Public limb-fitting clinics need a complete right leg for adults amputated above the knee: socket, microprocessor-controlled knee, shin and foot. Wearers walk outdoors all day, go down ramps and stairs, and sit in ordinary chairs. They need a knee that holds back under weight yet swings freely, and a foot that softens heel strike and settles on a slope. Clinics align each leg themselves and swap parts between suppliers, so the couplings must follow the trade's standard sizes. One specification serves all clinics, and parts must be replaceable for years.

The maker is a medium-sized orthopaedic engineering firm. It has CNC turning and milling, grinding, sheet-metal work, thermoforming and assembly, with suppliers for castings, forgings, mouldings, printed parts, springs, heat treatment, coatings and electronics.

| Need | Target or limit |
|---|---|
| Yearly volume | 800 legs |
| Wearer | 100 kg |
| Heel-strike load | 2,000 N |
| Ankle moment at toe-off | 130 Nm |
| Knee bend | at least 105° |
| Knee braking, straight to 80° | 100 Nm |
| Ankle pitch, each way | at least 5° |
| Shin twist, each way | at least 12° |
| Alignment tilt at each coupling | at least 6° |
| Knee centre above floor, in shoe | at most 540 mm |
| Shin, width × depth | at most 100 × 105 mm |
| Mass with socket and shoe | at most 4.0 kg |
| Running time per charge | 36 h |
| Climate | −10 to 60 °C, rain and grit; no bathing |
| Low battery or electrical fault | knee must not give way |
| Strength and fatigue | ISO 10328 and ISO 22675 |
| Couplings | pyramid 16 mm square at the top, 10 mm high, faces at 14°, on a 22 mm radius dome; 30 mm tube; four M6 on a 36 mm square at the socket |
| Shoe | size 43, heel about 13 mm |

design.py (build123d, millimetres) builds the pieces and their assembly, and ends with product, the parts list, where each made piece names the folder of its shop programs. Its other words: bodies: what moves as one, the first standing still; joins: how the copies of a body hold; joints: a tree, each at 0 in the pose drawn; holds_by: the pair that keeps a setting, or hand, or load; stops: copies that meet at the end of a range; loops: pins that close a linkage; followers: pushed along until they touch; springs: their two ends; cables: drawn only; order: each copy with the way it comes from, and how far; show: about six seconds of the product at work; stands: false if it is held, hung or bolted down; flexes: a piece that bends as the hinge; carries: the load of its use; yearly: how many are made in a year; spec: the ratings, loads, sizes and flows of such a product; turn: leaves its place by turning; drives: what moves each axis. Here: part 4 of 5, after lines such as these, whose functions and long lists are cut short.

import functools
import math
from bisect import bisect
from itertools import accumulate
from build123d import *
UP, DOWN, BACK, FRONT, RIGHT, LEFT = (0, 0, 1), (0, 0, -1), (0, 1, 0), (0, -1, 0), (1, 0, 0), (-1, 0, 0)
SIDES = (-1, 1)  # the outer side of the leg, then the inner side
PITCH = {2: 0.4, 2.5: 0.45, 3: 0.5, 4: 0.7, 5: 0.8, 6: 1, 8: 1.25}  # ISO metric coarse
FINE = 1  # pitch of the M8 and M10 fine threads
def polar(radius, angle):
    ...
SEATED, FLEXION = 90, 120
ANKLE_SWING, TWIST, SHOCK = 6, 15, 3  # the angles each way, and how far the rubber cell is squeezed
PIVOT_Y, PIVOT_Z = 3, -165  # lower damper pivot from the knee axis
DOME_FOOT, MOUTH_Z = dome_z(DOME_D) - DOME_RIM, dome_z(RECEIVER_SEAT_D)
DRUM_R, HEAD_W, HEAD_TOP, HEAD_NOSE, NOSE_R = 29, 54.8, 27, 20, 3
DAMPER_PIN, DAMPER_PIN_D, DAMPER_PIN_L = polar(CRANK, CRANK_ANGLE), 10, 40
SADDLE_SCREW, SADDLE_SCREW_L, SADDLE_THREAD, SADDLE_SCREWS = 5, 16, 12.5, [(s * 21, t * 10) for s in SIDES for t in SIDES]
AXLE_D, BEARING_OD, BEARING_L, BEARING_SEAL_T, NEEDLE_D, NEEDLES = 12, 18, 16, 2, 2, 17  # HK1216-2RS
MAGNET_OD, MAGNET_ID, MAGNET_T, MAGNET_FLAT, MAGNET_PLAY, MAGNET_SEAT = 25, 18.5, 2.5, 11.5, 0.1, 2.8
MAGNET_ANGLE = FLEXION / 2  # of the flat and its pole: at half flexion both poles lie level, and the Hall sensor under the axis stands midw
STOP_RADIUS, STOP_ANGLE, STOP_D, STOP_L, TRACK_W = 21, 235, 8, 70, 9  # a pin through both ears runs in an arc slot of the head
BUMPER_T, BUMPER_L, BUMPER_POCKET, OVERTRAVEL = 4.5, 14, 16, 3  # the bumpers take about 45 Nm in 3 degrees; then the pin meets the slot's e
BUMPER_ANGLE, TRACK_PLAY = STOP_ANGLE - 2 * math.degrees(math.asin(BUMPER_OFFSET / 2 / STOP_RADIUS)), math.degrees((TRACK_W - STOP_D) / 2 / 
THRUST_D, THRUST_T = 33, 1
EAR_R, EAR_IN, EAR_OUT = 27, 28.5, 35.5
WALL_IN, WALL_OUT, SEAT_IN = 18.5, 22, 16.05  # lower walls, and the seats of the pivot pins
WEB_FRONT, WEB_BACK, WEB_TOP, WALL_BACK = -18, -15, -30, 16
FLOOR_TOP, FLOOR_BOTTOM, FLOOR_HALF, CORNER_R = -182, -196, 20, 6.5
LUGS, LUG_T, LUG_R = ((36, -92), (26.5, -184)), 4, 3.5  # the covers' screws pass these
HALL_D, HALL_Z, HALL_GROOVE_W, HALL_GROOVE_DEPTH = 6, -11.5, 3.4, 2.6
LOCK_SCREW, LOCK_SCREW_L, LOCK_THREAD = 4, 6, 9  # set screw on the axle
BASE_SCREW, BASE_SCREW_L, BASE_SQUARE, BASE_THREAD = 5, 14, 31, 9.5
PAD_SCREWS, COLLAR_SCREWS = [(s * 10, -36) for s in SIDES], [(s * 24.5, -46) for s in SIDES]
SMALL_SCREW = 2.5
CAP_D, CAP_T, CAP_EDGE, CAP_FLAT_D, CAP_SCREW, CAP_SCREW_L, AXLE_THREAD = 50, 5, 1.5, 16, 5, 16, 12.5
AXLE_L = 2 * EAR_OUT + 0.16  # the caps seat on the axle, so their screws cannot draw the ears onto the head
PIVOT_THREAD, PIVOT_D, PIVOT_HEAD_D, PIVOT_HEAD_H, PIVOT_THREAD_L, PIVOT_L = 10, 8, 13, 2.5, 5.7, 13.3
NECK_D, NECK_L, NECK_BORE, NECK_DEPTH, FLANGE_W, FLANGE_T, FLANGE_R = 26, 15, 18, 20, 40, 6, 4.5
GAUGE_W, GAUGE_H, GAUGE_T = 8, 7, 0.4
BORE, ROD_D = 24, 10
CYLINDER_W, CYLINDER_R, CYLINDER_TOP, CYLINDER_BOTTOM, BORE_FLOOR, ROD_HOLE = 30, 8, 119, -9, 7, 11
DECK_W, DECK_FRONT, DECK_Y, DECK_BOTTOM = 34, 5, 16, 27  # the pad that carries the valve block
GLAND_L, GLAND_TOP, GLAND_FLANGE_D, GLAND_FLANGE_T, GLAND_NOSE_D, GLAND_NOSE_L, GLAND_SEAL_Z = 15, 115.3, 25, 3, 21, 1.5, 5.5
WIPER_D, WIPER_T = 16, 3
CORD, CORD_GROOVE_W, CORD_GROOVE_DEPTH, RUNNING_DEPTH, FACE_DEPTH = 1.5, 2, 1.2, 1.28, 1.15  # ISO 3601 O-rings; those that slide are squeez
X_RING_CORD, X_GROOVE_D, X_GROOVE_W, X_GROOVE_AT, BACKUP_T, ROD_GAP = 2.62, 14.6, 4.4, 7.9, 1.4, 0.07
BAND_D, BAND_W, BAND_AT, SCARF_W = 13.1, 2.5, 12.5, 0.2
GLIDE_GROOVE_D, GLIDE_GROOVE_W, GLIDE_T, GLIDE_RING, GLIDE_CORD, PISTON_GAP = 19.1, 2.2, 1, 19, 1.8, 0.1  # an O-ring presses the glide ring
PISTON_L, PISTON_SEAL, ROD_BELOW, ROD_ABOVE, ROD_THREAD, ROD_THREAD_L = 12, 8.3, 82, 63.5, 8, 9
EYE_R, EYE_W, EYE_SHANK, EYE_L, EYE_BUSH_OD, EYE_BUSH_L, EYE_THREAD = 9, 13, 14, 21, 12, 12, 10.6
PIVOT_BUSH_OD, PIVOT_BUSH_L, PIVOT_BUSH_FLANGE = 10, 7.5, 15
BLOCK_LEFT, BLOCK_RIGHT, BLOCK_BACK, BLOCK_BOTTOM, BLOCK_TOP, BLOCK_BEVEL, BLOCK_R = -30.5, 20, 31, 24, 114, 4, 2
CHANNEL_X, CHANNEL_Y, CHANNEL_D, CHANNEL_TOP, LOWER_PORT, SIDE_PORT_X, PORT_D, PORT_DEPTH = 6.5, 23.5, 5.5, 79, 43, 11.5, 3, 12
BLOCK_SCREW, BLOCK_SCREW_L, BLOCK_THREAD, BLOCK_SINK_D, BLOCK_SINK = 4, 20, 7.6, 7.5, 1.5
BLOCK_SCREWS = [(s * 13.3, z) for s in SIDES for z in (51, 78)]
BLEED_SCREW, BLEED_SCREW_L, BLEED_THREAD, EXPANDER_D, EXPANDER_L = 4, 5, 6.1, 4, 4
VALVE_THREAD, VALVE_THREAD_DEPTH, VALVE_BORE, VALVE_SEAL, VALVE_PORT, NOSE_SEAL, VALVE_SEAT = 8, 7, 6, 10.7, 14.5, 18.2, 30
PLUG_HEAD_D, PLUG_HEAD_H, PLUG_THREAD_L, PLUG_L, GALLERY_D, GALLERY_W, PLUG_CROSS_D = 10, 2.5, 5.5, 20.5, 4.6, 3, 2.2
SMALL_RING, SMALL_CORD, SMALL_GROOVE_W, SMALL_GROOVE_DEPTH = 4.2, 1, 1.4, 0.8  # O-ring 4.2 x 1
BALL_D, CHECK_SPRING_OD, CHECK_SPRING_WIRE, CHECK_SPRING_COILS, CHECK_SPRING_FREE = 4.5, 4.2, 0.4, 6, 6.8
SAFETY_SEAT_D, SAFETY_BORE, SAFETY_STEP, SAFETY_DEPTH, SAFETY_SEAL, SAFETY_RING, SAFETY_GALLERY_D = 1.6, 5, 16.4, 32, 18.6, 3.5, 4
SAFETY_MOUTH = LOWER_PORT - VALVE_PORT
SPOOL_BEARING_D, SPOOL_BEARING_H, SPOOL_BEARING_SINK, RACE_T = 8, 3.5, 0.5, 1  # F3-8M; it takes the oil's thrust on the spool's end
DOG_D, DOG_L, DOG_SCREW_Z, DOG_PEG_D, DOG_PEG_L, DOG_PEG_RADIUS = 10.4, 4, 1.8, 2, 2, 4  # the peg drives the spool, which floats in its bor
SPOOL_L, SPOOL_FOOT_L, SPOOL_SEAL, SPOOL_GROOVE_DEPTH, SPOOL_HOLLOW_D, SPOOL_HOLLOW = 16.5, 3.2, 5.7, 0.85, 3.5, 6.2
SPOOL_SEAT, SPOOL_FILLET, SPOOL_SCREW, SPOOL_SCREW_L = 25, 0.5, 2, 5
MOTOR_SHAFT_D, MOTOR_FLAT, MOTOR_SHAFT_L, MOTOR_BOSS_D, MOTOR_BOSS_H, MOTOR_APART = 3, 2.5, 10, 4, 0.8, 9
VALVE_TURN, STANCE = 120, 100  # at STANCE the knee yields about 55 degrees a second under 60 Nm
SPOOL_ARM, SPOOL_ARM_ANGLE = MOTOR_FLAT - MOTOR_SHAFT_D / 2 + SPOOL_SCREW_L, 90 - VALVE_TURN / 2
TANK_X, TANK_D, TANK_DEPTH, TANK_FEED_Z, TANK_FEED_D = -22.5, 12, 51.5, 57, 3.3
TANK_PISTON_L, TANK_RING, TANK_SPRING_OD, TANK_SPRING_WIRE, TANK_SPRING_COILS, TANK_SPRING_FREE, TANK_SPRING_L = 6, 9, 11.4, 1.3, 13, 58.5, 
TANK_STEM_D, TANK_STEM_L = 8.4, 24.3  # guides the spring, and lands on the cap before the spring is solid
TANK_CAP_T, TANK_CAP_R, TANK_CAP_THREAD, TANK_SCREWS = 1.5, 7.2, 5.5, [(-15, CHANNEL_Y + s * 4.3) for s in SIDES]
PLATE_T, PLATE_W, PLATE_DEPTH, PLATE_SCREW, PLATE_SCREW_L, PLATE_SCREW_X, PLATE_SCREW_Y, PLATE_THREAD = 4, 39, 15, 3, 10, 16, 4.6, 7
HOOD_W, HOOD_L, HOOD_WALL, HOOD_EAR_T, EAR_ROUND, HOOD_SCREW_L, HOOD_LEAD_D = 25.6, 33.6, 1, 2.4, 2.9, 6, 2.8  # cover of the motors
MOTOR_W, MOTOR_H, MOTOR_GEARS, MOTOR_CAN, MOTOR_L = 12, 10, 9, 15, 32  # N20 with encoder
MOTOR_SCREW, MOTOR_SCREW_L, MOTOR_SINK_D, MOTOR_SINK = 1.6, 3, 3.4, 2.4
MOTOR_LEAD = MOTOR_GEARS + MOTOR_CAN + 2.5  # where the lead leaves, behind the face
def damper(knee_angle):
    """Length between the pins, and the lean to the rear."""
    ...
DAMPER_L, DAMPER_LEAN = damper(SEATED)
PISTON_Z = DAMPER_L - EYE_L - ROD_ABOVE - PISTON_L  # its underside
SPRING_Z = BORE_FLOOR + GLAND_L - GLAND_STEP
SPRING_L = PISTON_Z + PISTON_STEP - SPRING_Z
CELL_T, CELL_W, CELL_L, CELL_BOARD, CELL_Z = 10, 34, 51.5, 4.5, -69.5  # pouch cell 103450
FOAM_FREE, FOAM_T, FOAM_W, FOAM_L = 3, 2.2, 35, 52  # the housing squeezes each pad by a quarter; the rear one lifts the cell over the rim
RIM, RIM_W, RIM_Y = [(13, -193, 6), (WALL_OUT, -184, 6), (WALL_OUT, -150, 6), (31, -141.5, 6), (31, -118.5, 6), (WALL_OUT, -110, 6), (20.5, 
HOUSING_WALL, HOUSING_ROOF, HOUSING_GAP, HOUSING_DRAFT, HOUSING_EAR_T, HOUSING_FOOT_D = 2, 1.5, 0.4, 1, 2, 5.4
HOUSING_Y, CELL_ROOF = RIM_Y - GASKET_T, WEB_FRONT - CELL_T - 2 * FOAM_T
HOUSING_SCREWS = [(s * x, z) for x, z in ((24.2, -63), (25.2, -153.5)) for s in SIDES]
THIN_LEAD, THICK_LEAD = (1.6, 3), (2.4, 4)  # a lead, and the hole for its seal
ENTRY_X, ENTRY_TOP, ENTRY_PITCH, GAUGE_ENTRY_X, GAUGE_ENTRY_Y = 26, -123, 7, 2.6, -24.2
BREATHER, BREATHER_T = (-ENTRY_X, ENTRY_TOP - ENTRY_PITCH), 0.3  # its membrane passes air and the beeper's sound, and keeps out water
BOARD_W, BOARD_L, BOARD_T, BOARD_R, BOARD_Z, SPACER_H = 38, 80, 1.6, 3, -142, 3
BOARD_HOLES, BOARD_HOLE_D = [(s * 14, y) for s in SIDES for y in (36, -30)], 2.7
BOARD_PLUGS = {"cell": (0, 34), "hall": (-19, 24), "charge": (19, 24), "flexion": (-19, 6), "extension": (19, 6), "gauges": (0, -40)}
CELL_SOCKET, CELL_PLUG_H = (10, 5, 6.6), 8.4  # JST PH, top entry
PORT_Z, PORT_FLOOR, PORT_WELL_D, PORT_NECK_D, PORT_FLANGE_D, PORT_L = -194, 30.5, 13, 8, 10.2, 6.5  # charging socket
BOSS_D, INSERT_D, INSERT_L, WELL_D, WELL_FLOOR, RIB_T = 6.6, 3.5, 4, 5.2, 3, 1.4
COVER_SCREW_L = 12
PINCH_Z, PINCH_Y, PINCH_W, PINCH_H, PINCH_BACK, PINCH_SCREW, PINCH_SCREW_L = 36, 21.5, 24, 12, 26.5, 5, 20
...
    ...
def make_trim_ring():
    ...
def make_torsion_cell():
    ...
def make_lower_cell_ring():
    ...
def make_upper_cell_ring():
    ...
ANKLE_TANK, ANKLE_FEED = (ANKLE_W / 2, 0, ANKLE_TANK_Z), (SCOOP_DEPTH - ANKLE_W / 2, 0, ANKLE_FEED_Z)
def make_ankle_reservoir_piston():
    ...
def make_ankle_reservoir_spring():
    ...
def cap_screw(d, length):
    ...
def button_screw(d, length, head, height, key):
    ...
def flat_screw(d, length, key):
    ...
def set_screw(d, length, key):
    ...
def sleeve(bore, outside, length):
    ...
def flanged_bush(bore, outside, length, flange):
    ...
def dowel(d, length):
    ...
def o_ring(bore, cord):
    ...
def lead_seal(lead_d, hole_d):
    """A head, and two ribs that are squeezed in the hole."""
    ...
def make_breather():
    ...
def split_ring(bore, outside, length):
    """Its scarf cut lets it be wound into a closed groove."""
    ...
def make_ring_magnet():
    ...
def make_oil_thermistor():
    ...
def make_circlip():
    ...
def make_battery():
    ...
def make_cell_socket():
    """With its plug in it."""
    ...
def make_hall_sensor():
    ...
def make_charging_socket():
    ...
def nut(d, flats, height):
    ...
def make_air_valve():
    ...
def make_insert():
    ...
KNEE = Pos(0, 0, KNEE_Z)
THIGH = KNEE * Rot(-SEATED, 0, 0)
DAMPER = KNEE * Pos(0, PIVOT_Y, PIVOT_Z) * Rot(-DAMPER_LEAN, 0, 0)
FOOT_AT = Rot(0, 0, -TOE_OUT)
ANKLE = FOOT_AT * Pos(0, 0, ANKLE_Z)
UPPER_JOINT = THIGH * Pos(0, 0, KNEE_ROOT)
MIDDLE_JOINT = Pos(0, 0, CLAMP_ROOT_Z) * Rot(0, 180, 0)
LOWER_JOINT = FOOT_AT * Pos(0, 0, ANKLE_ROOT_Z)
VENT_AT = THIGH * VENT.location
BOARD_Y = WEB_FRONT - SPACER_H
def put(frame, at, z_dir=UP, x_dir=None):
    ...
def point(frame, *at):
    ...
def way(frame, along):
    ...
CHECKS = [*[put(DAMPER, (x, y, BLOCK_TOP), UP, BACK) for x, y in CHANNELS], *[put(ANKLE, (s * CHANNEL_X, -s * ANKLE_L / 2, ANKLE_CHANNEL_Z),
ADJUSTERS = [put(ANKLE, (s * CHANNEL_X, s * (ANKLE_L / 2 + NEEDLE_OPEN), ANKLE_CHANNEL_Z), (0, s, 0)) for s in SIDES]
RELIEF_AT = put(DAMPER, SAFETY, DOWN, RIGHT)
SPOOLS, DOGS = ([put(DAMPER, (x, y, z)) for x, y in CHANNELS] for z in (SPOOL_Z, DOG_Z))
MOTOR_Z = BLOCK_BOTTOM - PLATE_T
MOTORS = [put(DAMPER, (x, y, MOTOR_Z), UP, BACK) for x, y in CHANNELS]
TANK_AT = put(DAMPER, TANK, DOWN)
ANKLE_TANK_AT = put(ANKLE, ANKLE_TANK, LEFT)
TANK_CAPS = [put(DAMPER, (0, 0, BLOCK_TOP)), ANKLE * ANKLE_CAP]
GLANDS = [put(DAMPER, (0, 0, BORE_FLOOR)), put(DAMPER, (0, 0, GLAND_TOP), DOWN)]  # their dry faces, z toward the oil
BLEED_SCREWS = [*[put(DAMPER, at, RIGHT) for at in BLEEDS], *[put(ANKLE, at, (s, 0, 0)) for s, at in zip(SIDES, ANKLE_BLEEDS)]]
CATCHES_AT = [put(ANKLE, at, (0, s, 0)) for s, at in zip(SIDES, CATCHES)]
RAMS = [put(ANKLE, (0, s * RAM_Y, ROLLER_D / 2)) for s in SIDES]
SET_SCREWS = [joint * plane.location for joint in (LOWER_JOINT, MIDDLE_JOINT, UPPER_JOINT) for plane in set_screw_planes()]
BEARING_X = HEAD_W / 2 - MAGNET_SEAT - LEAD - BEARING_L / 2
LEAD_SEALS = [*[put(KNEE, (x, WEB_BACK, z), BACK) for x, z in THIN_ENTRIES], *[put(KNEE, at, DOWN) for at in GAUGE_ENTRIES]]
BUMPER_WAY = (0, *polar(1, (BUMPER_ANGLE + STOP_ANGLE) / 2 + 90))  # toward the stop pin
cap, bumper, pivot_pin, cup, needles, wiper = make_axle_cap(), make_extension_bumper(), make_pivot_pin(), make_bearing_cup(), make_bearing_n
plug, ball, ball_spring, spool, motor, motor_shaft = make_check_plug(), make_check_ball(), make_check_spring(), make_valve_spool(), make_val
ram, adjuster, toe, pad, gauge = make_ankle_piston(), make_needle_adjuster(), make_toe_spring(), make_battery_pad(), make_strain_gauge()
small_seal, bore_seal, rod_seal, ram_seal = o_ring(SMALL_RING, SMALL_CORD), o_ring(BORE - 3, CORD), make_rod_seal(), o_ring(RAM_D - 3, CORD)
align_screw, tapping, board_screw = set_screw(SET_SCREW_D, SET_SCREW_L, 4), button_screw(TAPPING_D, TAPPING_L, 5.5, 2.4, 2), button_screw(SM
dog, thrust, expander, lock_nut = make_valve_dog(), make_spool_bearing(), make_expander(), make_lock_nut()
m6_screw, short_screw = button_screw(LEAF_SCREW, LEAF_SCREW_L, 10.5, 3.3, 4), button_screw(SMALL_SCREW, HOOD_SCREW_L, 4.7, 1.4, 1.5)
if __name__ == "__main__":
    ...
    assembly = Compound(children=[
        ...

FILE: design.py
        put(RELIEF_AT, (0, 0, -SAFETY_DEPTH)) * make_relief_spring(),  # Relief spring-1
        *[put(ANKLE, (0, 0, STEM_SEAT + k * STEM_BUSH_L)) * sleeve(SHAFT_D, STEM_BUSH_OD, STEM_BUSH_L) for k in range(2)],  # Stem bush
        put(ANKLE, (-KEEPER_L / 2, 0, KEEPER_Z), RIGHT) * dowel(KEEPER_D, KEEPER_L),  # Keeper pin-1
        ANKLE * make_lower_cell_ring(),  # Lower cell ring-1
        ANKLE * make_torsion_cell(),  # Torsion cell-1
        ANKLE * make_upper_cell_ring(),  # Upper cell ring-1
        LOWER_JOINT * make_ankle_pyramid(),  # Ankle pyramid-1
        put(LOWER_JOINT, (0, 0, TRIM_Z)) * make_trim_ring(),  # Trim ring-1
        LOWER_JOINT * make_pylon_receiver(),  # Pylon receiver-1
        put(LOWER_JOINT, (0, 0, PLUG_SHOULDER)) * make_pylon(),  # Pylon-1
        MIDDLE_JOINT * make_tube_clamp(),  # Tube clamp-1
        put(MIDDLE_JOINT, (-PINCH_W / 2, PINCH_Y, PINCH_Z), LEFT) * cap_screw(PINCH_SCREW, PINCH_SCREW_L),  # Pinch bolt-1
        *[at * align_screw for at in SET_SCREWS],  # Alignment screw
        MIDDLE_JOINT * make_sensing_base(),  # Sensing base-1
        *[put(MIDDLE_JOINT, (0, 0, DOME_FOOT - NECK_L / 2), UP, (s, 0, 0)) * gauge for s in SIDES],  # Strain gauge
        *[put(KNEE, (x, y, FLOOR_BOTTOM - FLANGE_T), DOWN) * cap_screw(BASE_SCREW, BASE_SCREW_L) for x, y in square(BASE_SQUARE)],  # Base screw
        KNEE * make_shin_frame(),  # Shin frame-1
        put(KNEE, (-AXLE_L / 2, 0, 0), RIGHT) * make_knee_axle(),  # Knee axle-1
        put(KNEE, (LOCK_X, AXLE_D / 2 + LOCK_SCREW_L, 0), BACK) * set_screw(LOCK_SCREW, LOCK_SCREW_L, 2),  # Axle set screw-1
        *[put(KNEE, (s * AXLE_L / 2, 0, 0), (s, 0, 0)) * cap for s in SIDES],  # Axle cap
        *[put(KNEE, (s * (AXLE_L / 2 + CAP_T), 0, 0), (s, 0, 0)) * flat_screw(CAP_SCREW, CAP_SCREW_L, 3) for s in SIDES],  # Axle cap screw
        put(KNEE, (-STOP_L / 2, *STOP_PIN), RIGHT) * dowel(STOP_D, STOP_L),  # Stop pin-1
        *[put(KNEE, (s * EAR_IN, 0, 0), (-s, 0, 0)) * sleeve(AXLE_D + 0.2, THRUST_D, THRUST_T) for s in SIDES],  # Thrust washer
        *[put(KNEE, (s * BEARING_X, 0, 0), RIGHT) * cup for s in SIDES],  # Knee bearing cup
        *[put(KNEE, (s * BEARING_X, 0, 0), RIGHT) * needles for s in SIDES],  # Knee bearing needles
        put(KNEE, (-EAR_IN - 0.2, 0, HALL_Z), LEFT) * make_hall_sensor(),  # Hall sensor-1
        THIGH * make_knee_head(),  # Knee head-1
        put(THIGH, (MAGNET_SEAT - HEAD_W / 2, 0, 0), LEFT, (0, *polar(1, MAGNET_ANGLE))) * make_ring_magnet(),  # Ring magnet-1
        *[put(THIGH, (s * (HEAD_W / 2 - BUMPER_POCKET), *polar(STOP_RADIUS, BUMPER_ANGLE)), (s, 0, 0), BUMPER_WAY) * bumper for s in SIDES],  # Extension bumper
        put(THIGH, (DAMPER_PIN_L / 2, *DAMPER_PIN), LEFT) * dowel(DAMPER_PIN_D, DAMPER_PIN_L),  # Damper pin-1
        UPPER_JOINT * make_knee_pyramid(),  # Knee pyramid-1
        *[put(UPPER_JOINT, (x, y, DOME_FOOT)) * flat_screw(SADDLE_SCREW, SADDLE_SCREW_L, 3) for x, y in SADDLE_SCREWS],  # Pyramid screw
        UPPER_JOINT * make_socket_adapter(),  # Socket adapter-1
        put(THIGH, (0, 0, DISH_Z)) * make_socket_dish(),  # Socket dish-1
        THIGH * make_socket(),  # Socket-1
        put(THIGH, (0, 0, SOCKET_FLOOR + SOCKET_WALL)) * make_socket_plate(),  # Socket plate-1
        *[put(UPPER_JOINT, (x, y, ADAPTER_UNDER), DOWN) * button_screw(FOUR_HOLE_SCREW, FOUR_HOLE_SCREW_L, 10.5, 3.3, 4) for x, y in square(FOUR_HOLE)],  # Socket screw
        VENT_AT * make_air_valve(),  # Air valve-1
        put(VENT_AT, (0, 0, -FACE_DEPTH / 2)) * o_ring(VENT_RING, CORD),  # Air valve seal-1
        put(VENT_AT, (0, 0, SOCKET_WALL)) * nut(VENT_D, 24, VENT_NUT_T),  # Air valve nut-1
        DAMPER * make_damper_cylinder(),  # Damper cylinder-1
        *[put(DAMPER, (s * CYLINDER_W / 2, 0, 0), (s, 0, 0)) * flanged_bush(PIVOT_D, PIVOT_BUSH_OD, PIVOT_BUSH_L, PIVOT_BUSH_FLANGE) for s in SIDES],  # Pivot bush
        *[put(KNEE, (s * WALL_OUT, PIVOT_Y, PIVOT_Z), (s, 0, 0)) * pivot_pin for s in SIDES],  # Pivot pin
        put(DAMPER, (0, 0, BORE_FLOOR)) * make_lower_gland(),  # Lower gland-1
        put(DAMPER, (0, 0, GLAND_TOP - GLAND_L)) * make_upper_gland(),  # Upper gland-1
        *[put(DAMPER, (0, 0, z + GLAND_SEAL_Z)) * bore_seal for z in (BORE_FLOOR, GLAND_TOP - GLAND_L)],  # Gland seal
        *[put(at, (0, 0, X_GROOVE_AT + BACKUP_T / 2)) * rod_seal for at in GLANDS],  # Rod seal
        *[put(at, (0, 0, X_GROOVE_AT - X_GROOVE_W / 2)) * split_ring(ROD_D, X_GROOVE_D, BACKUP_T) for at in GLANDS],  # Back-up ring
        *[put(at, (0, 0, BAND_AT - BAND_W / 2)) * split_ring(ROD_D + 0.02, BAND_D, BAND_W - 0.1) for at in GLANDS],  # Guide band
        *[put(DAMPER, (0, 0, z), along) * wiper for z, along in ((BORE_FLOOR + WIPER_T, DOWN), (GLAND_TOP - WIPER_T, UP))],  # Rod wiper
        put(DAMPER, (0, 0, GLAND_TOP)) * make_circlip(),  # Circlip-1
        put(DAMPER, (0, 0, SPRING_Z)) * make_extension_spring(),  # Extension spring-1
        put(DAMPER, (0, 0, PISTON_Z)) * make_piston_rod(),  # Piston rod-1
        put(DAMPER, (0, 0, PISTON_Z + PISTON_SEAL)) * o_ring(GLIDE_RING, GLIDE_CORD),  # Piston seal-1
        put(DAMPER, (0, 0, PISTON_Z + PISTON_SEAL - GLIDE_GROOVE_W / 2 + 0.1)) * sleeve(BORE - 2 * GLIDE_T, BORE, GLIDE_GROOVE_W - 0.2),  # Glide ring-1
        put(DAMPER, (0, 0, DAMPER_L)) * make_rod_eye(),  # Rod eye-1
        put(DAMPER, (-EYE_BUSH_L / 2, 0, DAMPER_L), RIGHT) * sleeve(DAMPER_PIN_D + 0.06, EYE_BUSH_OD, EYE_BUSH_L),  # Eye bush-1
        DAMPER * make_valve_block(),  # Valve block-1
        *[put(DAMPER, (x, DECK_Y + SMALL_GROOVE_DEPTH / 2, z), BACK) * small_seal for x, z in PORTS],  # Port seal
        *[put(DAMPER, (x, BLOCK_BACK - BLOCK_SINK, z), BACK) * cap_screw(BLOCK_SCREW, BLOCK_SCREW_L) for x, z in BLOCK_SCREWS],  # Block screw
        *[put(frame, at, RIGHT) * expander for frame, at in (*[(DAMPER, at) for at in EXPANDERS], (ANKLE, ANKLE_FEED))],  # Expander plug
        put(DAMPER, PROBE, RIGHT) * make_oil_thermistor(),  # Oil thermistor-1
        put(TANK_AT, (0, 0, TANK_SPRING_L)) * make_reservoir_piston(),  # Reservoir piston-1
        put(ANKLE_TANK_AT, (0, 0, ANKLE_SPRING_L)) * make_ankle_reservoir_piston(),  # Ankle reservoir piston-1
        *[put(at, (0, 0, z + TANK_PISTON_L / 2)) * o_ring(TANK_RING, CORD) for at, z in ((TANK_AT, TANK_SPRING_L), (ANKLE_TANK_AT, ANKLE_SPRING_L))],  # Reservoir seal
        ANKLE_TANK_AT * make_ankle_reservoir_spring(),  # Ankle reservoir spring-1
        TANK_AT * make_reservoir_spring(),  # Reservoir spring-1
        *[at * make_reservoir_cap() for at in TANK_CAPS],  # Reservoir cap
        *[put(at, (x, y, TANK_CAP_T)) * short_screw for at in TANK_CAPS for x, y in TANK_SCREWS],  # Reservoir screw
        put(DAMPER, (0, 0, BLOCK_BOTTOM)) * make_motor_plate(),  # Motor plate-1
        *[put(DAMPER, (x, y, MOTOR_Z), DOWN) * cap_screw(PLATE_SCREW, PLATE_SCREW_L) for x, y in PLATE_SCREWS],  # Plate screw
        *[at * motor for at in MOTORS],  # Valve motor
        *[at * Rot(0, 0, SPOOL_ARM_ANGLE - 180) * motor_shaft for at in MOTORS],  # Valve motor shaft
        *[put(DAMPER, (x, y, BLOCK_BOTTOM - MOTOR_SINK)) * cap_screw(MOTOR_SCREW, MOTOR_SCREW_L) for x, y in MOTOR_SCREWS],  # Motor screw
        put(DAMPER, (0, 0, MOTOR_Z)) * make_motor_cover(),  # Motor cover-1
        *[put(DAMPER, (x, y, MOTOR_Z - HOOD_EAR_T), DOWN) * short_screw for x, y in HOOD_SCREWS],  # Motor cover screw
        *[put(at, (0, 0, -SPOOL_BEARING_H)) * thrust for at in DOGS],  # Spool bearing
        *[put(at, (0, 0, -RACE_T)) * sleeve(MOTOR_SHAFT_D + 0.02, SPOOL_BEARING_D - 0.2, RACE_T) for at in DOGS],  # Spool bearing washer
        *[at * dog for at in DOGS],  # Valve dog
        *[put(at, (*polar(SPOOL_ARM, SPOOL_ARM_ANGLE), DOG_SCREW_Z), SPOOL_ARM_WAY) * set_screw(SPOOL_SCREW, SPOOL_SCREW_L, 0.9) for at in DOGS],  # Dog screw
        *[at * spool for at in SPOOLS],  # Valve spool
        *[put(at, (0, 0, SPOOL_SEAL)) * small_seal for at in SPOOLS],  # Spool seal
        put(KNEE, (0, WEB_FRONT - FOAM_T, CELL_Z), FRONT, RIGHT) * make_battery(),  # Battery-1
        *[put(KNEE, (0, y, CELL_Z), FRONT, RIGHT) * pad for y in (WEB_FRONT, CELL_ROOF + FOAM_FREE)],  # Battery pad
        put(KNEE, (0, RIM_Y, 0), FRONT, RIGHT) * make_housing_gasket(),  # Housing gasket-1
        KNEE * make_electronics_housing(),  # Electronics housing-1
        *[put(KNEE, (x, HOUSING_Y - HOUSING_EAR_T, z), FRONT) * board_screw for x, z in HOUSING_SCREWS],  # Housing screw
        *[at * lead_seal(*THIN_LEAD) for at in LEAD_SEALS],  # Lead seal
        *[put(KNEE, (x, WEB_BACK, z), BACK) * lead_seal(*THICK_LEAD) for x, z in MOTOR_ENTRIES],  # Motor lead seal
        put(KNEE, (BREATHER[0], WEB_BACK, BREATHER[1]), BACK) * make_breather(),  # Breather-1
        put(KNEE, (0, BOARD_Y, BOARD_Z), FRONT, RIGHT) * make_control_board(),  # Control board-1
        put(KNEE, (0, BOARD_Y - BOARD_T, BOARD_Z + BOARD_PLUGS["cell"][1]), FRONT, RIGHT) * make_cell_socket(),  # Cell socket-1
        *[put(KNEE, (x, WEB_FRONT, BOARD_Z + y), FRONT) * sleeve(BOARD_HOLE_D, 5, SPACER_H) for x, y in BOARD_HOLES],  # Board spacer
        *[put(KNEE, (x, BOARD_Y - BOARD_T, BOARD_Z + y), FRONT) * board_screw for x, y in BOARD_HOLES],  # Board screw
        KNEE * make_knee_pad(),  # Knee pad-1
        KNEE * make_collar(),  # Collar-1
        *[put(KNEE, (x, WEB_BACK, z), BACK) * tapping for x, z in PAD_SCREWS + COLLAR_SCREWS],  # Trim screw
        KNEE * make_front_cover(),  # Front cover-1
        *[put(KNEE, (x, -LUG_T / 2, z), BACK) * make_insert() for x, z in LUG_HOLES],  # Cover insert
        KNEE * make_rear_cover(),  # Rear cover-1
        *[put(KNEE, (x, LUG_T / 2 + WELL_FLOOR, z), BACK) * cap_screw(SMALL_SCREW, COVER_SCREW_L) for x, z in LUG_HOLES],  # Cover screw
        put(KNEE, (0, PORT_FLOOR, PORT_Z), BACK) * make_charging_socket(),  # Charging socket-1
        put(KNEE, (0, PORT_FLOOR - 2, PORT_Z), FRONT) * nut(PORT_NECK_D, 10, 2),  # Charging socket nut-1
    ])


def copies(name, count):
    return [f"{name}-{k + 1}" for k in range(count)]


def made(folder, material, finish, **more):
    return {"folder": folder, "material": material, "finish": finish, **more}


def bought(name, material, finish, grams, **more):
    return {"bought": name, "material": material, "finish": finish, "grams": grams, **more}


def thread(male, d, pitch, start, end):
    return {"male": male, "d": d, "pitch": pitch, "from": list(start), "to": list(end)}


def stainless(size):
    return {"bought": size, "material": "stainless steel A2", "finish": "stainless steel"}


def seal(size):
    return {"bought": f"ORING {size}", "material": "rubber NBR", "finish": "black rubber"}


def step(names, frame, along, travel):
    return {"put": names, "from": way(frame, along), "travel": travel}


def sided(name, frame, travel, axis=RIGHT):
    """One copy from each side."""
    return [step([f"{name}-{k + 1}"], frame, Vector(axis) * s, travel) for k, s in enumerate(SIDES)]


def group(name, first, *steps):
    return {"group": name, "steps": [{"put": first}, *steps]}


def ringed(name, copy, frame, *rings):
    """A piece with its O-rings stretched on."""
    return group(name, [copy], *[step([ring], frame, DOWN, 20) for ring in rings])


def ball_valve(k, at, inside, plug, *rings):
    return [*[step([name], at, UP, 40) for name in inside], ringed(f"plug {k}", plug, at, f"Plug seal-{k}", *rings), step([f"@plug {k}"], at, UP, 30)]


def check_valve(k, plug):
    return ball_valve(k, CHECKS[k - 1], [f"Check ball-{k}", f"Check spring-{k}"], plug)


def alignment(first):
    return [step([f"Alignment screw-{k + 1}"], SET_SCREWS[k], UP, 15) for k in range(first, first + 4)]


def lead(d, colour, *stations):
    return {"d": d, "finish": f"{colour} rubber", "through": [[body, point(frame, *at), way(frame, Vector(along).normalized())] for body, frame, at, along in stations]}


def on_shin(at, along):
    return "shin", KNEE, at, along


def plugged(name, along, aside=0, higher=0, out=2):
    """The mouth of a socket on the board."""
    x, y = BOARD_PLUGS[name]
    return on_shin((x + aside, BOARD_Y - BOARD_T - out, BOARD_Z + y + higher), along)


def entering(x, z):
    """Straight through a seal in a wing of the web."""
    return on_shin((x, WEB_BACK + 1.5, z), FRONT), on_shin((x, WEB_FRONT, z), FRONT)


def gauge_end(s):
    """Up through a seal in the housing's floor, and into the plug."""
    x, y, z = GAUGE_ENTRIES[s > 0]
    return on_shin((x, y, z - 1.5), UP), on_shin((x, y, z + 3), UP), plugged("gauges", UP, 2 * s)


def motor_lead(s, plug):
    return lead(THICK_LEAD[0], "black", *[("cylinder", DAMPER, (s * x, CHANNEL_Y, MOTOR_Z - MOTOR_LEAD), (s, 0, 0)) for x in (CHANNEL_X + MOTOR_H / 2, HOOD_W / 2 + 1.5)],
                on_shin((s * 25.5, 18, -160), (0.3 * s, -1, 1)), on_shin((s * 27.5, 2, -143), (0, -1, 0.8)), *entering(*MOTOR_ENTRIES[s > 0]),
                plugged(plug, (-s, 0, 0), higher=-1.2 * (s > 0)))


def cell_lead(x, colour):
    """It loops forward and back into its plug, which is drawn toward the front."""
    end, middle = CELL_Z - CELL_L / 2, WEB_FRONT - FOAM_T - CELL_T / 2
    return lead(1.2, colour, on_shin((x, middle, end), DOWN), on_shin((x, middle - 4, end - 5), (0, -1, -0.6)), on_shin((x, middle - 8.2, end - 10), DOWN), plugged("cell", BACK, x, out=CELL_PLUG_H))


# Stainless 420 is cut from quenched and tempered bar (QT800), unless the piece is hardened afterwards.
# The couplings are cut from 17-4 PH bar, aged to a yield of 1000 MPa (H1025).
# With the set screws at 15 Nm and 130 Nm on the joint, a receiver sees at most 795 MPa at the edge of a hole and a pyramid 630 at its root
ALLOY, STAINLESS, COUPLING = "aluminium 7075-T6", "stainless steel 420", "stainless steel 17-4 PH"
BUSH, PIN = "mild steel strip with sintered bronze and PTFE lining", "hardened steel, 60 HRC"
DRY_BUSH, THRUST_BEARING = "filled pa6 with solid lubricant", "miniature thrust ball bearing F3-8M, 3 x 8 x 3.5"
NEEDLE_BEARING, GEAR_MOTOR = "drawn cup needle bearing HK1216-2RS, sealed, 12 x 18 x 16", "micro metal gear motor N20, 3 V, 100 rpm, encoder"
CHARGER = "magnetic charging socket, two poles, panel M8, 5 V 1 A, potted on its lead"
AIR_VALVE = "one-way air valve for a suction socket, push button, M20 x 1.5, with its nut"
STROKE = [damper(angle)[0] - DAMPER_L for angle in (FLEXION, 0)]
TANK_TRAVEL = [TANK_STEM_L - TANK_SPRING_L, TANK_DEPTH - TANK_PISTON_L - TANK_SPRING_L]
ANKLE_TANK_TRAVEL = [ANKLE_STEM_L - ANKLE_SPRING_L, ANKLE_TANK_DEPTH - TANK_PISTON_L - ANKLE_SPRING_L]
RAM_TRAVEL = RAM_Y * math.tan(math.radians(ANKLE_SWING)) + 0.05
WORLD = Pos(0, 0, 0)

PLUG_THREAD = thread(True, VALVE_THREAD, FINE, (0, 0, 0), (0, 0, -PLUG_THREAD_L))

product = {
    "name": "Above-knee prosthetic leg with microprocessor knee",
    "yearly": 800,
    "pieces": {
        # A lasting socket is laminated, or drape-formed in polypropylene as here, on a cast of the limb.
        "Socket": made("socket", "PP", "#26272a plastic"),
        "Socket plate": made("socket_plate", "aluminium 6061-T6", "aluminium",
                             threads=[thread(False, FOUR_HOLE_SCREW, 1, (x, y, -SOCKET_BOSS_H), (x, y, SOCKET_THREAD - SOCKET_BOSS_H)) for x, y in square(FOUR_HOLE)]),
        "Socket dish": made("socket_dish", ALLOY, "aluminium"),
        "Socket adapter": made("socket_adapter", COUPLING, "stainless steel"),
        "Knee pyramid": made("knee_pyramid", COUPLING, "stainless steel"),
        "Knee head": made("knee_head", ALLOY, "aluminium"),
        "Extension bumper": made("extension_bumper", "rubber NBR", "black rubber"),
        "Knee axle": made("knee_axle", "case-hardening steel 16MnCr5", "ground steel"),
        "Axle cap": made("axle_cap", "aluminium 6061-T6", "polished aluminium"),
        "Pivot pin": made("pivot_pin", STAINLESS, "stainless steel", threads=[thread(True, PIVOT_THREAD, FINE, (0, 0, 0), (0, 0, -PIVOT_THREAD_L))]),
        "Shin frame": made("shin_frame", ALLOY, "#232427 anodised aluminium",
                           threads=[thread(False, PIVOT_THREAD, FINE, (s * WALL_OUT, PIVOT_Y, PIVOT_Z), (s * SEAT_IN, PIVOT_Y, PIVOT_Z)) for s in SIDES]),
        "Sensing base": made("sensing_base", COUPLING, "stainless steel"),
        "Damper cylinder": made("damper_cylinder", ALLOY, "#6f6a5c anodised aluminium"),
        "Lower gland": made("lower_gland", ALLOY, "#6f6a5c anodised aluminium"),
        "Upper gland": made("upper_gland", ALLOY, "#6f6a5c anodised aluminium"),
        "Piston rod": made("piston_rod", "alloy steel 42CrMo4", "chrome", threads=[thread(True, ROD_THREAD, FINE, (0, 0, ROD_SHOULDER), (0, 0, ROD_SHOULDER + ROD_THREAD_L))]),
        "Rod eye": made("rod_eye", ALLOY, "aluminium", threads=[thread(False, ROD_THREAD, FINE, (0, 0, -EYE_L), (0, 0, EYE_THREAD - EYE_L))]),
        "Extension spring": made("extension_spring", "spring steel", "spring steel"),
        "Valve block": made("valve_block", ALLOY, "aluminium", threads=[
            *[thread(False, VALVE_THREAD, FINE, (x, y, BLOCK_TOP), (x, y, BLOCK_TOP - VALVE_THREAD_DEPTH)) for x, y in CHANNELS],
            thread(False, VALVE_THREAD, FINE, SAFETY, (*SAFETY[:2], SAFETY_MOUTH + VALVE_THREAD_DEPTH))]),
        "Motor plate": made("motor_plate", ALLOY, "aluminium"),
        "Motor cover": made("motor_cover", "PA12", "black plastic"),
        "Valve spool": made("valve_spool", STAINLESS, "ground steel"),
        "Valve dog": made("valve_dog", "stainless steel 303", "stainless steel"),
        "Check plug": made("check_plug", "stainless steel 303", "stainless steel", threads=[PLUG_THREAD]),
        "Seat plug": made("seat_plug", "stainless steel 303", "stainless steel", threads=[PLUG_THREAD]),
        "Relief plug": made("relief_plug", "stainless steel 303", "stainless steel", threads=[PLUG_THREAD]),
        "Relief spring": made("relief_spring", "spring steel", "spring steel"),
        "Check spring": made("check_spring", "stainless steel 304", "stainless steel"),
        "Control board": made("control_board", "FR4", "green plastic"),
        "Electronics housing": made("electronics_housing", "PC-ABS V0", "black plastic"),
        "Housing gasket": made("housing_gasket", "foam", "black foam"),
        "Battery pad": made("battery_pad", "foam", "black foam"),
        "Knee pad": made("knee_pad", "TPU", "#2b2d30 plastic"),
        "Collar": made("collar", "PC-ABS", "#555a58 plastic"),
        "Front cover": made("front_cover", "PC-ABS", "#333537 plastic"),
        "Rear cover": made("rear_cover", "PC-ABS", "#555a58 plastic"),
        "Tube clamp": made("tube_clamp", COUPLING, "stainless steel"),
        "Pylon": made("pylon", "aluminium 6061-T6", "aluminium"),
        "Pylon receiver": made("pylon_receiver", COUPLING, "stainless steel"),
        "Ankle pyramid": made("ankle_pyramid", COUPLING, "stainless steel"),
        "Trim ring": made("trim_ring", "acetal (POM)", "black plastic"),
        "Torsion cell": made("torsion_cell", "rubber NR", "#303236 rubber"),
        "Lower cell ring": made("lower_cell_ring", "aluminium 6061-T6", "aluminium"),
        "Upper cell ring": made("upper_cell_ring", "aluminium 6061-T6", "aluminium"),
        "Ankle body": made("ankle_body", ALLOY, "#232427 anodised aluminium", threads=[
            thread(False, VALVE_THREAD, FINE, (x * CHANNEL_X, s * ANKLE_L / 2, ANKLE_CHANNEL_Z), (x * CHANNEL_X, s * (ANKLE_L / 2 - VALVE_THREAD_DEPTH), ANKLE_CHANNEL_Z))
            for x in SIDES for s in SIDES]),
        "Ankle piston": made("ankle_piston", STAINLESS, "ground steel"),
        "Needle adjuster": made("needle_adjuster", "stainless steel 303", "stainless steel",
                                threads=[thread(True, VALVE_THREAD, FINE, (0, 0, -NEEDLE_SINK), (0, 0, -NEEDLE_THREAD_END))]),
        "Spring carrier": made("spring_carrier", ALLOY, "#232427 anodised aluminium"),
        "Toe spring": made("toe_spring", "alloy steel 42CrMo4", "grey zinc steel"),
        "Heel spring": made("heel_spring", "alloy steel 42CrMo4", "grey zinc steel"),
        "Ankle cover": made("ankle_cover", "rubber EPDM", "#161718 rubber"),
        "Foot shell": made("foot_shell", "silicone", "#d9803f rubber"),
        "Reservoir piston": made("reservoir_piston", "acetal (POM)", "white plastic"),
        "Reservoir spring": made("reservoir_spring", "spring steel", "spring steel"),
        "Reservoir cap": made("reservoir_cap", "stainless steel 304", "stainless steel"),
        "Ankle reservoir piston": made("ankle_reservoir_piston", "acetal (POM)", "white plastic"),
        "Ankle reservoir spring": made("ankle_reservoir_spring", "stainless steel 304", "stainless steel"),
        "Shoe": bought("leather loafer, size 43", "leather", "#1c1d1f leather", 420, prop=True),
        "Air valve": bought(AIR_VALVE, "acetal (POM)", "grey plastic", 4, threads=[thread(True, VENT_D, VENT_PITCH, (0, 0, 0), (0, 0, VENT_L))]),
        "Air valve nut": bought(AIR_VALVE, "acetal (POM)", "grey plastic", 1.3, threads=[thread(False, VENT_D, VENT_PITCH, (0, 0, 0), (0, 0, VENT_NUT_T))]),
        "Knee bearing cup": bought(NEEDLE_BEARING, "case-hardened sheet steel", "bright steel", 7.5),
        "Knee bearing needles": bought(NEEDLE_BEARING, "bearing steel 100Cr6 needles in a steel cage", "bright steel", 4.5),
        "Thrust washer": bought("thrust washer 12.2 x 33 x 1, PTFE-filled polymer", "PTFE", "grey plastic", 1.5),
        "Spool bearing": bought(THRUST_BEARING, "bearing steel 100Cr6", "bright steel", 0.6),
        "Spool bearing washer": bought(THRUST_BEARING, "bearing steel 100Cr6", "bright steel", 0.3),
        "Eye bush": bought("plain bush 10 x 12 x 12, plastic", DRY_BUSH, "dark grey plastic", 0.6),  # these close to E10, and so run on an m6 pin
        "Ankle bush": bought("flanged plain bush 10 x 12 x 10, flange 18, plastic", DRY_BUSH, "dark grey plastic", 0.71),
        "Stem bush": bought("wrapped composite bush 20 x 23 x 15", BUSH, "tin-plated steel", 11.4),
        "Pivot bush": bought("flanged composite bush 8 x 10 x 7.5, flange 15", BUSH, "tin-plated steel", 2.33),
        "Damper pin": bought("hardened dowel pin 10 m6 x 40, steel, ISO 8734", PIN, "ground steel", 24.6),
        "Ankle pin": bought("hardened dowel pin 10 m6 x 40, steel, ISO 8734", PIN, "ground steel", 24.6),
        "Piston rest pin": bought("hardened dowel pin 8 m6 x 40, steel, ISO 8734", PIN, "ground steel", 15.8),
        "Keeper pin": bought("hardened dowel pin 6 m6 x 40, steel, ISO 8734", PIN, "ground steel", 8.9),
        "Stop pin": bought("hardened dowel pin 8 m6 x 70, stainless C1, ISO 8734", "hardened stainless steel 420, 50 HRC", "ground steel", 27.2),
        "Expander plug": bought("ball expander sealing plug for a 4 mm hole, 4 x 4", "stainless steel", "stainless steel", 0.4),
        "Bleed screw": bought("sealing screw M4 x 5, button head with an O-ring under it", "stainless steel A2", "stainless steel", 1,
                              threads=[thread(True, BLEED_SCREW, PITCH[BLEED_SCREW], (0, 0, 0), (0, 0, -BLEED_SCREW_L))]),
        "Needle catch": bought("large washer ISO7093 M3, 9 x 0.8, stainless", "stainless steel A2", "stainless steel", 0.35),
        "Rod wiper": bought("rod wiper 10 x 16 x 3, metal case, nitrile lip", "rubber NBR", "black rubber", 0.9),
        "Circlip": bought("bore circlip DIN 472 25 x 1.2, groove 26.2 x 1.3", "spring steel", "blackened spring steel", 1.5, flexible=True),
        "Check ball": {"bought": f"BALL {BALL_D}"},
        "Rod seal": bought("X-ring rod seal 10.2 x 2.62, nitrile, for a groove 10 x 14.6", "rubber NBR", "black rubber", 0.3),
        "Back-up ring": bought("back-up ring 10 x 14.6 x 1.4, filled PTFE, scarf-cut", "PTFE", "white plastic", 0.3, flexible=True),
        "Guide band": bought("rod guide ring 10 x 13.1 x 2.5, carbon-filled PTFE, scarf-cut", "PTFE", "dark grey plastic", 0.3, flexible=True),
        "Glide ring": bought("piston glide ring for a groove 24 x 19.1 x 2.2, carbon-filled PTFE, double-acting, 400 bar", "PTFE", "dark grey plastic", 0.3, flexible=True),
        # The seals are 80 Shore A; those of the spools, of the air valve and under the glide ring 70.
        "Gland seal": seal("21x1.5"), "Piston seal": seal("19x1.8"), "Ankle piston seal": seal("15x1.5"), "Air valve seal": seal("21x1.5"),
        "Plug seal": seal("4.2x1"), "Needle seal": seal("4.2x1"), "Spool seal": seal("4.2x1"), "Port seal": seal("4.2x1"), "Nose seal": seal("4.2x1"),
        "Reservoir seal": seal("9x1.5"), "Relief seal": seal("3.5x1"),
        "Valve motor": bought(GEAR_MOTOR, "steel", "zinc steel", 10.5,
                              threads=[thread(False, MOTOR_SCREW, 0.35, (s * MOTOR_APART / 2, 0, 0), (s * MOTOR_APART / 2, 0, -1.5)) for s in SIDES]),
        "Valve motor shaft": bought(GEAR_MOTOR, "steel", "steel", 0.7),
        "Ring magnet": bought("ring magnet 25 x 18.5 x 2.5 with a flat, magnetised across toward it, neodymium", "neodymium magnet", "nickel", 4),
        "Hall sensor": bought("linear Hall angle sensor (knee encoder), potted 5.9 x 6.4, 3 V, three leads", "epoxy", "black plastic", 0.5),
        "Oil thermistor": bought("NTC thermistor probe 10 k, 3 x 6, two leads", "epoxy", "black plastic", 0.2),
        "Strain gauge": bought("foil strain gauge, full Poisson bridge, 1000 ohm, encapsulated", "polyimide", "#c98a2b plastic", 0.1),
        "Battery": bought("lithium polymer pouch cell 103450, 3.7 V, 1800 mAh (1.8 Ah), with protection board and thermistor", "foil pouch, lithium polymer", "silver foil", 35),
        "Cell socket": bought("JST PH socket B3B-PH-SM4-TB, three poles, top entry, with plug PHR-3", "PA6 with tinned brass contacts", "white plastic", 0.6),
        "Charging socket": bought(CHARGER, "brass, nickel-plated", "nickel", 2, threads=[thread(True, PORT_NECK_D, 0.75, (0, 0, 0), (0, 0, -PORT_L))]),
        "Charging socket nut": bought(CHARGER, "brass, nickel-plated", "nickel", 0.6, threads=[thread(False, PORT_NECK_D, 0.75, (0, 0, 0), (0, 0, 2))]),
        "Board spacer": bought("round spacer M2.5 x 3, bore 2.7, outside 5, nylon", "PA6", "white plastic", 0.05),
        "Lead seal": bought("ribbed wire seal for a 1.6 lead in a 3 mm hole, silicone, IP67", "silicone", "blue rubber", 0.04),
        "Motor lead seal": bought("ribbed wire seal for a 2.4 lead in a 4 mm hole, silicone, IP67", "silicone", "yellow rubber", 0.06),
        "Breather": bought("press-in vent plug for a 4 mm hole, silicone with an expanded PTFE membrane, IP67", "silicone", "white rubber", 0.06),
        "Cover insert": {"bought": "INSERT M2.5x4"},
        "Alignment screw": {"bought": "ISO4026 M8x14", "material": "hardened steel, class 45H, zinc flake", "finish": "zinc steel"}, "Axle set screw": stainless("ISO4026 M4x6"), "Dog screw": stainless("ISO4026 M2x5"),
        "Leaf screw": stainless("ISO7380 M6x14"), "Axle cap screw": stainless("ISO10642 M5x16"), "Socket screw": stainless("ISO7380 M6x14"),
        "Heel bolt": {"bought": "ISO4762 M6x25", "material": "steel, class 10.9, zinc flake", "finish": "zinc steel"}, "Heel nut": {"bought": "ISO7040 M6"},
        "Pyramid screw": stainless("ISO10642 M5x16"), "Catch screw": stainless("ISO7380 M3x6"),
        "Reservoir screw": stainless("ISO7380 M2.5x6"), "Motor cover screw": stainless("ISO7380 M2.5x6"),
        "Pinch bolt": stainless("ISO4762 M5x20"), "Base screw": stainless("ISO4762 M5x14"), "Block screw": stainless("ISO4762 M4x20"),
        "Plate screw": stainless("ISO4762 M3x10"), "Cover screw": stainless("ISO4762 M2.5x12"), "Motor screw": stainless("ISO4762 M1.6x3"),
        "Board screw": stainless("ISO7380 M2.5x8"), "Housing screw": stainless("ISO7380 M2.5x8"), "Trim screw": stainless("TAPPING 2.9x13"),
    },
    "bodies": {
        "foot": ["Shoe-1", "Foot shell-1", "Ankle cover-1", "Heel spring-1", *copies("Toe spring", 2), *copies("Leaf screw", 4), "Spring carrier-1",
                 *copies("Heel bolt", 2), *copies("Heel nut", 2), *copies("Piston rest pin", 2), "Ankle pin-1"],
        "ankle": ["Ankle body-1", *copies("Ankle bush", 2), *copies("Needle adjuster", 2), *copies("Needle seal", 2), *copies("Needle catch", 2), *copies("Catch screw", 2),
                  *copies("Stem bush", 2), "Keeper pin-1", "Torsion cell-1", "Lower cell ring-1", "Check plug-2", "Check plug-3", "Expander plug-3",
                  "Ankle reservoir spring-1", "Reservoir cap-2",
                  *[f"{name}-{k}" for name in ("Plug seal", "Check ball", "Check spring", "Bleed screw", "Reservoir screw") for k in (3, 4)]],
        "ankle reservoir": ["Ankle reservoir piston-1", "Reservoir seal-2"],
        "front piston": ["Ankle piston-1", "Ankle piston seal-1"],
        "rear piston": ["Ankle piston-2", "Ankle piston seal-2"],
        "shin": ["Shin frame-1", "Ankle pyramid-1", "Upper cell ring-1",
                 "Trim ring-1", "Pylon receiver-1", "Pylon-1", "Tube clamp-1", "Pinch bolt-1", *copies("Alignment screw", 8), "Sensing base-1",
                 *copies("Strain gauge", 2), *copies("Base screw", 4), "Knee axle-1", "Axle set screw-1", *copies("Axle cap", 2), *copies("Axle cap screw", 2),
                 "Stop pin-1", *copies("Thrust washer", 2), *copies("Knee bearing needles", 2), "Hall sensor-1", *copies("Pivot pin", 2), "Battery-1",
                 *copies("Battery pad", 2), "Electronics housing-1", "Housing gasket-1", *copies("Housing screw", 4), *copies("Lead seal", 5), *copies("Motor lead seal", 2),
                 "Breather-1", "Control board-1", "Cell socket-1", *copies("Board spacer", 4), *copies("Board screw", 4),
                 "Knee pad-1", "Collar-1", *copies("Trim screw", 4), "Front cover-1", *copies("Cover insert", 4), "Rear cover-1", *copies("Cover screw", 4), "Charging socket-1",
                 "Charging socket nut-1"],
        "thigh": ["Knee head-1", *copies("Knee bearing cup", 2), "Ring magnet-1", *copies("Extension bumper", 2), "Damper pin-1", "Knee pyramid-1", *copies("Pyramid screw", 4),
                  "Socket adapter-1", *copies("Alignment screw", 12)[8:], "Socket dish-1", "Socket-1", "Socket plate-1", *copies("Socket screw", 4), "Air valve-1",
                  "Air valve seal-1", "Air valve nut-1"],
        "cylinder": ["Damper cylinder-1", *copies("Pivot bush", 2), "Lower gland-1", "Upper gland-1", *copies("Gland seal", 2), *copies("Rod seal", 2), "Circlip-1",
                     *copies("Back-up ring", 2), *copies("Guide band", 2),
                     *copies("Rod wiper", 2), "Extension spring-1", "Valve block-1", *copies("Port seal", len(PORTS)), *copies("Block screw", 4), "Motor plate-1",
                     *copies("Plate screw", 2), *copies("Valve motor", 2), *copies("Motor screw", 4), "Motor cover-1", *copies("Motor cover screw", 2), *copies("Spool bearing", 2),
                     *copies("Expander plug", 2), "Oil thermistor-1", "Reservoir spring-1", "Reservoir cap-1", *copies("Reservoir screw", 2), "Check plug-1", "Seat plug-1", "Nose seal-1",
                     "Relief plug-1", "Plug seal-5", "Relief seal-1", "Check ball-5", "Relief spring-1",
                     *[f"{name}-{k}" for name in ("Plug seal", "Check ball", "Check spring", "Bleed screw") for k in (1, 2)]],
        "rod": ["Piston rod-1", "Piston seal-1", "Glide ring-1", "Rod eye-1", "Eye bush-1"],
        "reservoir": ["Reservoir piston-1", "Reservoir seal-1"],
        **{f"{valve} spool": [f"{name}-{k}" for name in ("Valve spool", "Spool seal", "Valve dog", "Dog screw", "Valve motor shaft", "Spool bearing washer")]
           for k, valve in ((1, "flexion"), (2, "extension"))},
    },
    "joins": [
        ["Ankle cover-1", "Foot shell-1", "press"],
        ["Foot shell-1", "Shoe-1", "rests"],  # the shoe is pulled on and grips the shell
        *[[pin, "Spring carrier-1", "press"] for pin in (*copies("Piston rest pin", 2), "Ankle pin-1")],
        *[[name, "Ankle body-1", "press"] for name in (*copies("Ankle bush", 2), *copies("Stem bush", 2), "Keeper pin-1", "Expander plug-3")],
        *[["Torsion cell-1", f"{end} cell ring-1", "overmould"] for end in ("Lower", "Upper")], ["Keeper pin-1", "Lower cell ring-1", "press"],
        ["Upper cell ring-1", "Ankle pyramid-1", "glue"],  # the square carries the torque; retaining compound fills its play
        ["Trim ring-1", "Ankle pyramid-1", "press"],
        ["Pylon-1", "Pylon receiver-1", "glue"], ["Tube clamp-1", "Pylon-1", "clamp"],
        *[[name, "Sensing base-1", "glue"] for name in copies("Strain gauge", 2)], ["Hall sensor-1", "Shin frame-1", "glue"],
        ["Battery pad-1", "Shin frame-1", "glue"], ["Battery pad-2", "Electronics housing-1", "glue"], ["Cell socket-1", "Control board-1", "solder"],
        # The board's screws are set with thread sealant, since their holes pass the web
        ["Housing gasket-1", "Shin frame-1", "glue"],
        *[[name, "Shin frame-1", "press"] for name in (*copies("Lead seal", 3), *copies("Motor lead seal", 2), "Breather-1")],
        *[[name, "Electronics housing-1", "press"] for name in copies("Lead seal", 5)[3:]],
        *[[name, "Front cover-1", "press"] for name in copies("Cover insert", 4)],  # melted in with a hot tip
        *[[name, "Knee head-1", "press"] for name in (*copies("Knee bearing cup", 2), "Damper pin-1")],
        *[[name, "Knee head-1", "glue"] for name in (*copies("Extension bumper", 2), "Ring magnet-1")],
        *[[name, "Damper cylinder-1", "press"] for name in copies("Pivot bush", 2)], ["Eye bush-1", "Rod eye-1", "press"],
        ["Rod wiper-1", "Lower gland-1", "press"], ["Rod wiper-2", "Upper gland-1", "press"], ["Oil thermistor-1", "Valve block-1", "glue"],
        *[[name, "Valve block-1", "press"] for name in copies("Expander plug", 2)],  # it stands on its step, and its ball swages the ribbed sleeve into the wall
    ],
    # The wearer's load moves knee and ankle, and the oil brakes them; neither locks.
    # Each pyramid tilts 7 degrees every way until its four set screws are tightened to 15 Nm, the needles turn, and the check balls lift; all are drawn as set
    "joints": [
        {"name": "ankle", "type": "hinge", "on": "foot", "moves": "ankle", "at": point(ANKLE, 0, 0, 0), "axis": way(ANKLE, RIGHT), "range": [-ANKLE_SWING, ANKLE_SWING], "holds_by": "load"},
        *[{"name": name, "type": "slide", "on": "ankle", "moves": name, "at": point(at, 0, 0, RAM_SEAL), "axis": UP, "range": [-RAM_TRAVEL, RAM_TRAVEL]}
          for name, at in zip(("front piston", "rear piston"), RAMS)],
        {"name": "torsion", "type": "turn-slide", "on": "ankle", "moves": "shin", "at": point(ANKLE, 0, 0, (CELL_BOTTOM + CELL_TOP) / 2), "axis": UP,
         "range": {"turn": [-TWIST, TWIST], "slide": [-SHOCK, KEEPER_PLAY]}, "flexes": "Torsion cell-1"},
        {"name": "knee", "type": "hinge", "on": "shin", "moves": "thigh", "at": point(KNEE, 0, 0, 0), "axis": RIGHT, "range": [SEATED - FLEXION, SEATED], "holds_by": "load"},
        {"name": "damper pivot", "type": "hinge", "on": "shin", "moves": "cylinder", "at": point(DAMPER, 0, 0, 0), "axis": RIGHT, "range": [-3, 5]},
        {"name": "damper stroke", "type": "slide", "on": "cylinder", "moves": "rod", "at": point(DAMPER, 0, 0, GLAND_SEAT), "axis": way(DAMPER, UP), "range": STROKE},
        {"name": "reservoir", "type": "slide", "on": "cylinder", "moves": "reservoir", "at": point(TANK_AT, 0, 0, TANK_SPRING_L), "axis": way(TANK_AT, UP),
         "range": TANK_TRAVEL, "holds_by": "load"},
        {"name": "ankle reservoir", "type": "slide", "on": "ankle", "moves": "ankle reservoir", "at": point(ANKLE_TANK_AT, 0, 0, ANKLE_SPRING_L), "axis": way(ANKLE_TANK_AT, UP),
         "range": ANKLE_TANK_TRAVEL, "holds_by": "load"},
        *[{"name": f"{name} valve", "type": "hinge", "on": "cylinder", "moves": f"{name} spool", "at": point(at, 0, 0, SPOOL_SEAL), "axis": way(DAMPER, UP), "range": [0, VALVE_TURN]}
          for name, at in zip(("flexion", "extension"), SPOOLS)],
    ],
    "loops": [{"between": ["rod", "thigh"], "at": point(THIGH, 0, *DAMPER_PIN), "axis": RIGHT}],
    "followers": [{"joint": name, "between": [f"Ankle piston-{k}", f"Piston rest pin-{k}"], "toward": -1} for k, name in ((1, "front piston"), (2, "rear piston"))],
    "stops": [
        {"joint": "knee", "at": SEATED, "between": ["Extension bumper-1", "Stop pin-1"]}, {"joint": "knee", "at": SEATED - FLEXION, "between": ["Knee head-1", "Stop pin-1"]},
        *[{"joint": "ankle", "at": s * ANKLE_SWING, "between": ["Ankle body-1", "Spring carrier-1"]} for s in SIDES],
        *[{"joint": "torsion.turn", "at": s * TWIST, "between": ["Ankle pyramid-1", "Keeper pin-1"]} for s in SIDES],
        *[{"joint": "torsion.slide", "at": at, "between": ["Ankle pyramid-1", end]} for at, end in ((-SHOCK, "Ankle body-1"), (KEEPER_PLAY, "Keeper pin-1"))],
        *[{"joint": f"{name} valve", "at": at, "between": [f"Dog screw-{k}", "Valve block-1"]} for k, name in ((1, "flexion"), (2, "extension")) for at in (0, VALVE_TURN)],
        *[{"joint": "reservoir", "at": at, "between": ["Reservoir piston-1", end]} for at, end in zip(TANK_TRAVEL, ("Reservoir cap-1", "Valve block-1"))],
        *[{"joint": "ankle reservoir", "at": at, "between": ["Ankle reservoir piston-1", end]} for at, end in zip(ANKLE_TANK_TRAVEL, ("Reservoir cap-2", "Ankle body-1"))],
    ],
    "springs": [{"copy": "Torsion cell-1", "from": ["ankle", point(ANKLE, 0, 0, CELL_BOTTOM)], "to": ["shin", point(ANKLE, 0, 0, CELL_TOP)]},
                {"copy": "Extension spring-1", "from": ["cylinder", point(DAMPER, 0, 0, SPRING_Z)], "to": ["rod", point(DAMPER, 0, 0, SPRING_Z + SPRING_L)]},
                {"copy": "Reservoir spring-1", "from": ["cylinder", point(TANK_AT, 0, 0, 0)], "to": ["reservoir", point(TANK_AT, 0, 0, TANK_SPRING_L)]},
                {"copy": "Ankle reservoir spring-1", "from": ["ankle", point(ANKLE_TANK_AT, 0, 0, 0)], "to": ["ankle reservoir", point(ANKLE_TANK_AT, 0, 0, ANKLE_SPRING_L)]}],
    # No motor drives the knee: the damper brakes it, and the controller turns only the two valves. The bridges chop the cell's voltage to the motors' 3 V.
    "drives": [{"joint": f"{name} valve", "by": [f"Valve motor-{k}", f"Valve motor shaft-{k}"], "rated": 0.03, "peak": 0.12, "speed": 600}
               for k, name in ((1, "flexion"), (2, "extension"))],
    # Rails: VBAT 3.0 to 4.2 V from the cell, 1.3 A at most through a 2 A fuse; +3V0 from the regulator, 0.3 A; VBUS 5 V from the charging socket, 0.25 A into the charger.
    # Each valve motor (0.6 A stalled): one bridge of the DRV8411 on VBAT, its encoder on +3V0, by a six-core lead to J3 and J4.
    # Hall sensor: +3V0 and an analogue input, by a three-core lead to J5. Strain gauges: two full bridges on +3V0 into two INA333, by J6.
    # Oil thermistor: a divider on +3V0 and an analogue input, by a two-core lead to J4; from 75 C the beeper warns, and the knee goes to stance resistance.
    # Cell with its thermistor: BT1. Charging socket: J2. There is no stop button. After a watchdog reset, and before the cell runs out, the processor sets the flexion valve to stance resistance.
    # Each lead is threaded through its seal, which also grips it, before its contacts are pushed into their plug; the motor leads keep a loop at the pivot.
    "cables": [
        motor_lead(-1, "flexion"), motor_lead(1, "extension"),
        lead(THIN_LEAD[0], "grey", on_shin((1.3 - EAR_OUT, 0, HALL_Z - HALL_D / 2), DOWN), on_shin((1.3 - EAR_OUT, 0, -46), DOWN), on_shin((-33.5, -5, -72), (0.1, -0.2, -1)),
             on_shin((-27.5, -5, -112), (0.15, 0, -1)), *entering(*HALL_ENTRY), plugged("hall", RIGHT)),
        *[cell_lead(x, colour) for x, colour in ((2, "red"), (0, "black"), (-2, "yellow"))],
        lead(THIN_LEAD[0], "blue", ("cylinder", DAMPER, PROBE, RIGHT), on_shin((26, 19, -131), (0.1, -1, 0.1)), on_shin((25, 0, -128.5), FRONT), *entering(*PROBE_ENTRY),
             plugged("extension", LEFT, higher=3.7)),
        lead(THIN_LEAD[0], "red", on_shin((0, PORT_FLOOR - PORT_L, PORT_Z), (1, -0.3, 0)), on_shin((15, 23, -190), (1, 0, 0.6)), on_shin((24.5, 22, -172), (0.2, 0, 1)),
             on_shin((30, 15, -140), (0.1, -0.5, 1)), on_shin((29, 0, -124.5), (-0.2, -1, 0.3)), *entering(*CHARGE_ENTRY), plugged("charge", LEFT)),
        lead(THIN_LEAD[0], "white", on_shin((-GAUGE_ENTRY_X, -NECK_D / 2, FLOOR_BOTTOM - FLANGE_T - NECK_L / 2 + 1.5), FRONT), *gauge_end(-1)),
        lead(THIN_LEAD[0], "white", on_shin((GAUGE_W / 2, NECK_D / 2, -207.5), (1, -0.2, 0)), on_shin((14.5, 0, -207.5), FRONT), on_shin((7, -16, -207), (-0.5, -1, 0.2)), *gauge_end(1)),
    ],
    "order": [
        group("foot", ["Spring carrier-1"],
              step(copies("Piston rest pin", 2), ANKLE, RIGHT, 45),
              group("ankle", ["Ankle body-1"],
                    *sided("Ankle bush", ANKLE, 25), step(["Stem bush-1"], ANKLE, UP, 35), step(["Stem bush-2"], ANKLE, UP, 20),
                    *check_valve(3, "Check plug-2"), *check_valve(4, "Check plug-3"),
                    *[item for k, at in enumerate(ADJUSTERS, 1) for item in (ringed(f"needle {k}", f"Needle adjuster-{k}", at, f"Needle seal-{k}"), step([f"@needle {k}"], at, UP, 35))],
                    *[item for k, at in enumerate(RAMS, 1) for item in (ringed(f"piston {k}", f"Ankle piston-{k}", at, f"Ankle piston seal-{k}"), step([f"@piston {k}"], at, DOWN, 35))],
                    *[step([f"{name}-{k}"], at, UP, 10) for k, at in enumerate(CATCHES_AT, 1) for name in ("Needle catch", "Catch screw")],
                    step(["Expander plug-3"], ANKLE, LEFT, 15), ringed("ankle reservoir piston", "Ankle reservoir piston-1", ANKLE_TANK_AT, "Reservoir seal-2"),
                    *[step(names, ANKLE, RIGHT, 25) for names in (["@ankle reservoir piston"], ["Ankle reservoir spring-1"], ["Reservoir cap-2"], copies("Reservoir screw", 4)[2:])],
                    group("cell", ["Lower cell ring-1"], step(["Torsion cell-1"], ANKLE, UP, 10), step(["Upper cell ring-1"], ANKLE, UP, 10)),  # it leaves its mould as one
                    step(["@cell"], ANKLE, UP, 45), step(["Ankle pyramid-1"], ANKLE, UP, 55), step(["Keeper pin-1"], ANKLE, RIGHT, 45),
                    step(["Trim ring-1"], ANKLE, UP, 25)),
              step(["@ankle"], ANKLE, UP, 30), step(["Ankle pin-1"], ANKLE, RIGHT, 45), *[step([f"Bleed screw-{k + 1}"], BLEED_SCREWS[k], UP, 10) for k in (2, 3)],
              step(copies("Toe spring", 2), ANKLE, DOWN, 20), step(copies("Leaf screw", 4), ANKLE, DOWN, 20), step(["Heel spring-1"], ANKLE, DOWN, 20),
              step(copies("Heel bolt", 2), ANKLE, UP, 30), step(copies("Heel nut", 2), ANKLE, DOWN, 15)),
        {"put": ["@foot"]},
        step(["Foot shell-1"], FOOT_AT, (0, -1, -0.5), 250), step(["Ankle cover-1"], ANKLE, UP, 100),
        group("pylon", ["Pylon receiver-1"], step(["Pylon-1"], WORLD, UP, 30), step(["Tube clamp-1"], WORLD, UP, 45), step(["Pinch bolt-1"], WORLD, RIGHT, 25)),
        step(["@pylon"], WORLD, UP, 25), *alignment(0),
        group("knee", ["Shin frame-1"],
              group("base", ["Sensing base-1"], *sided("Strain gauge", KNEE, 15, BACK)), step(["@base"], KNEE, DOWN, 15), step(copies("Base screw", 4), KNEE, DOWN, 35),
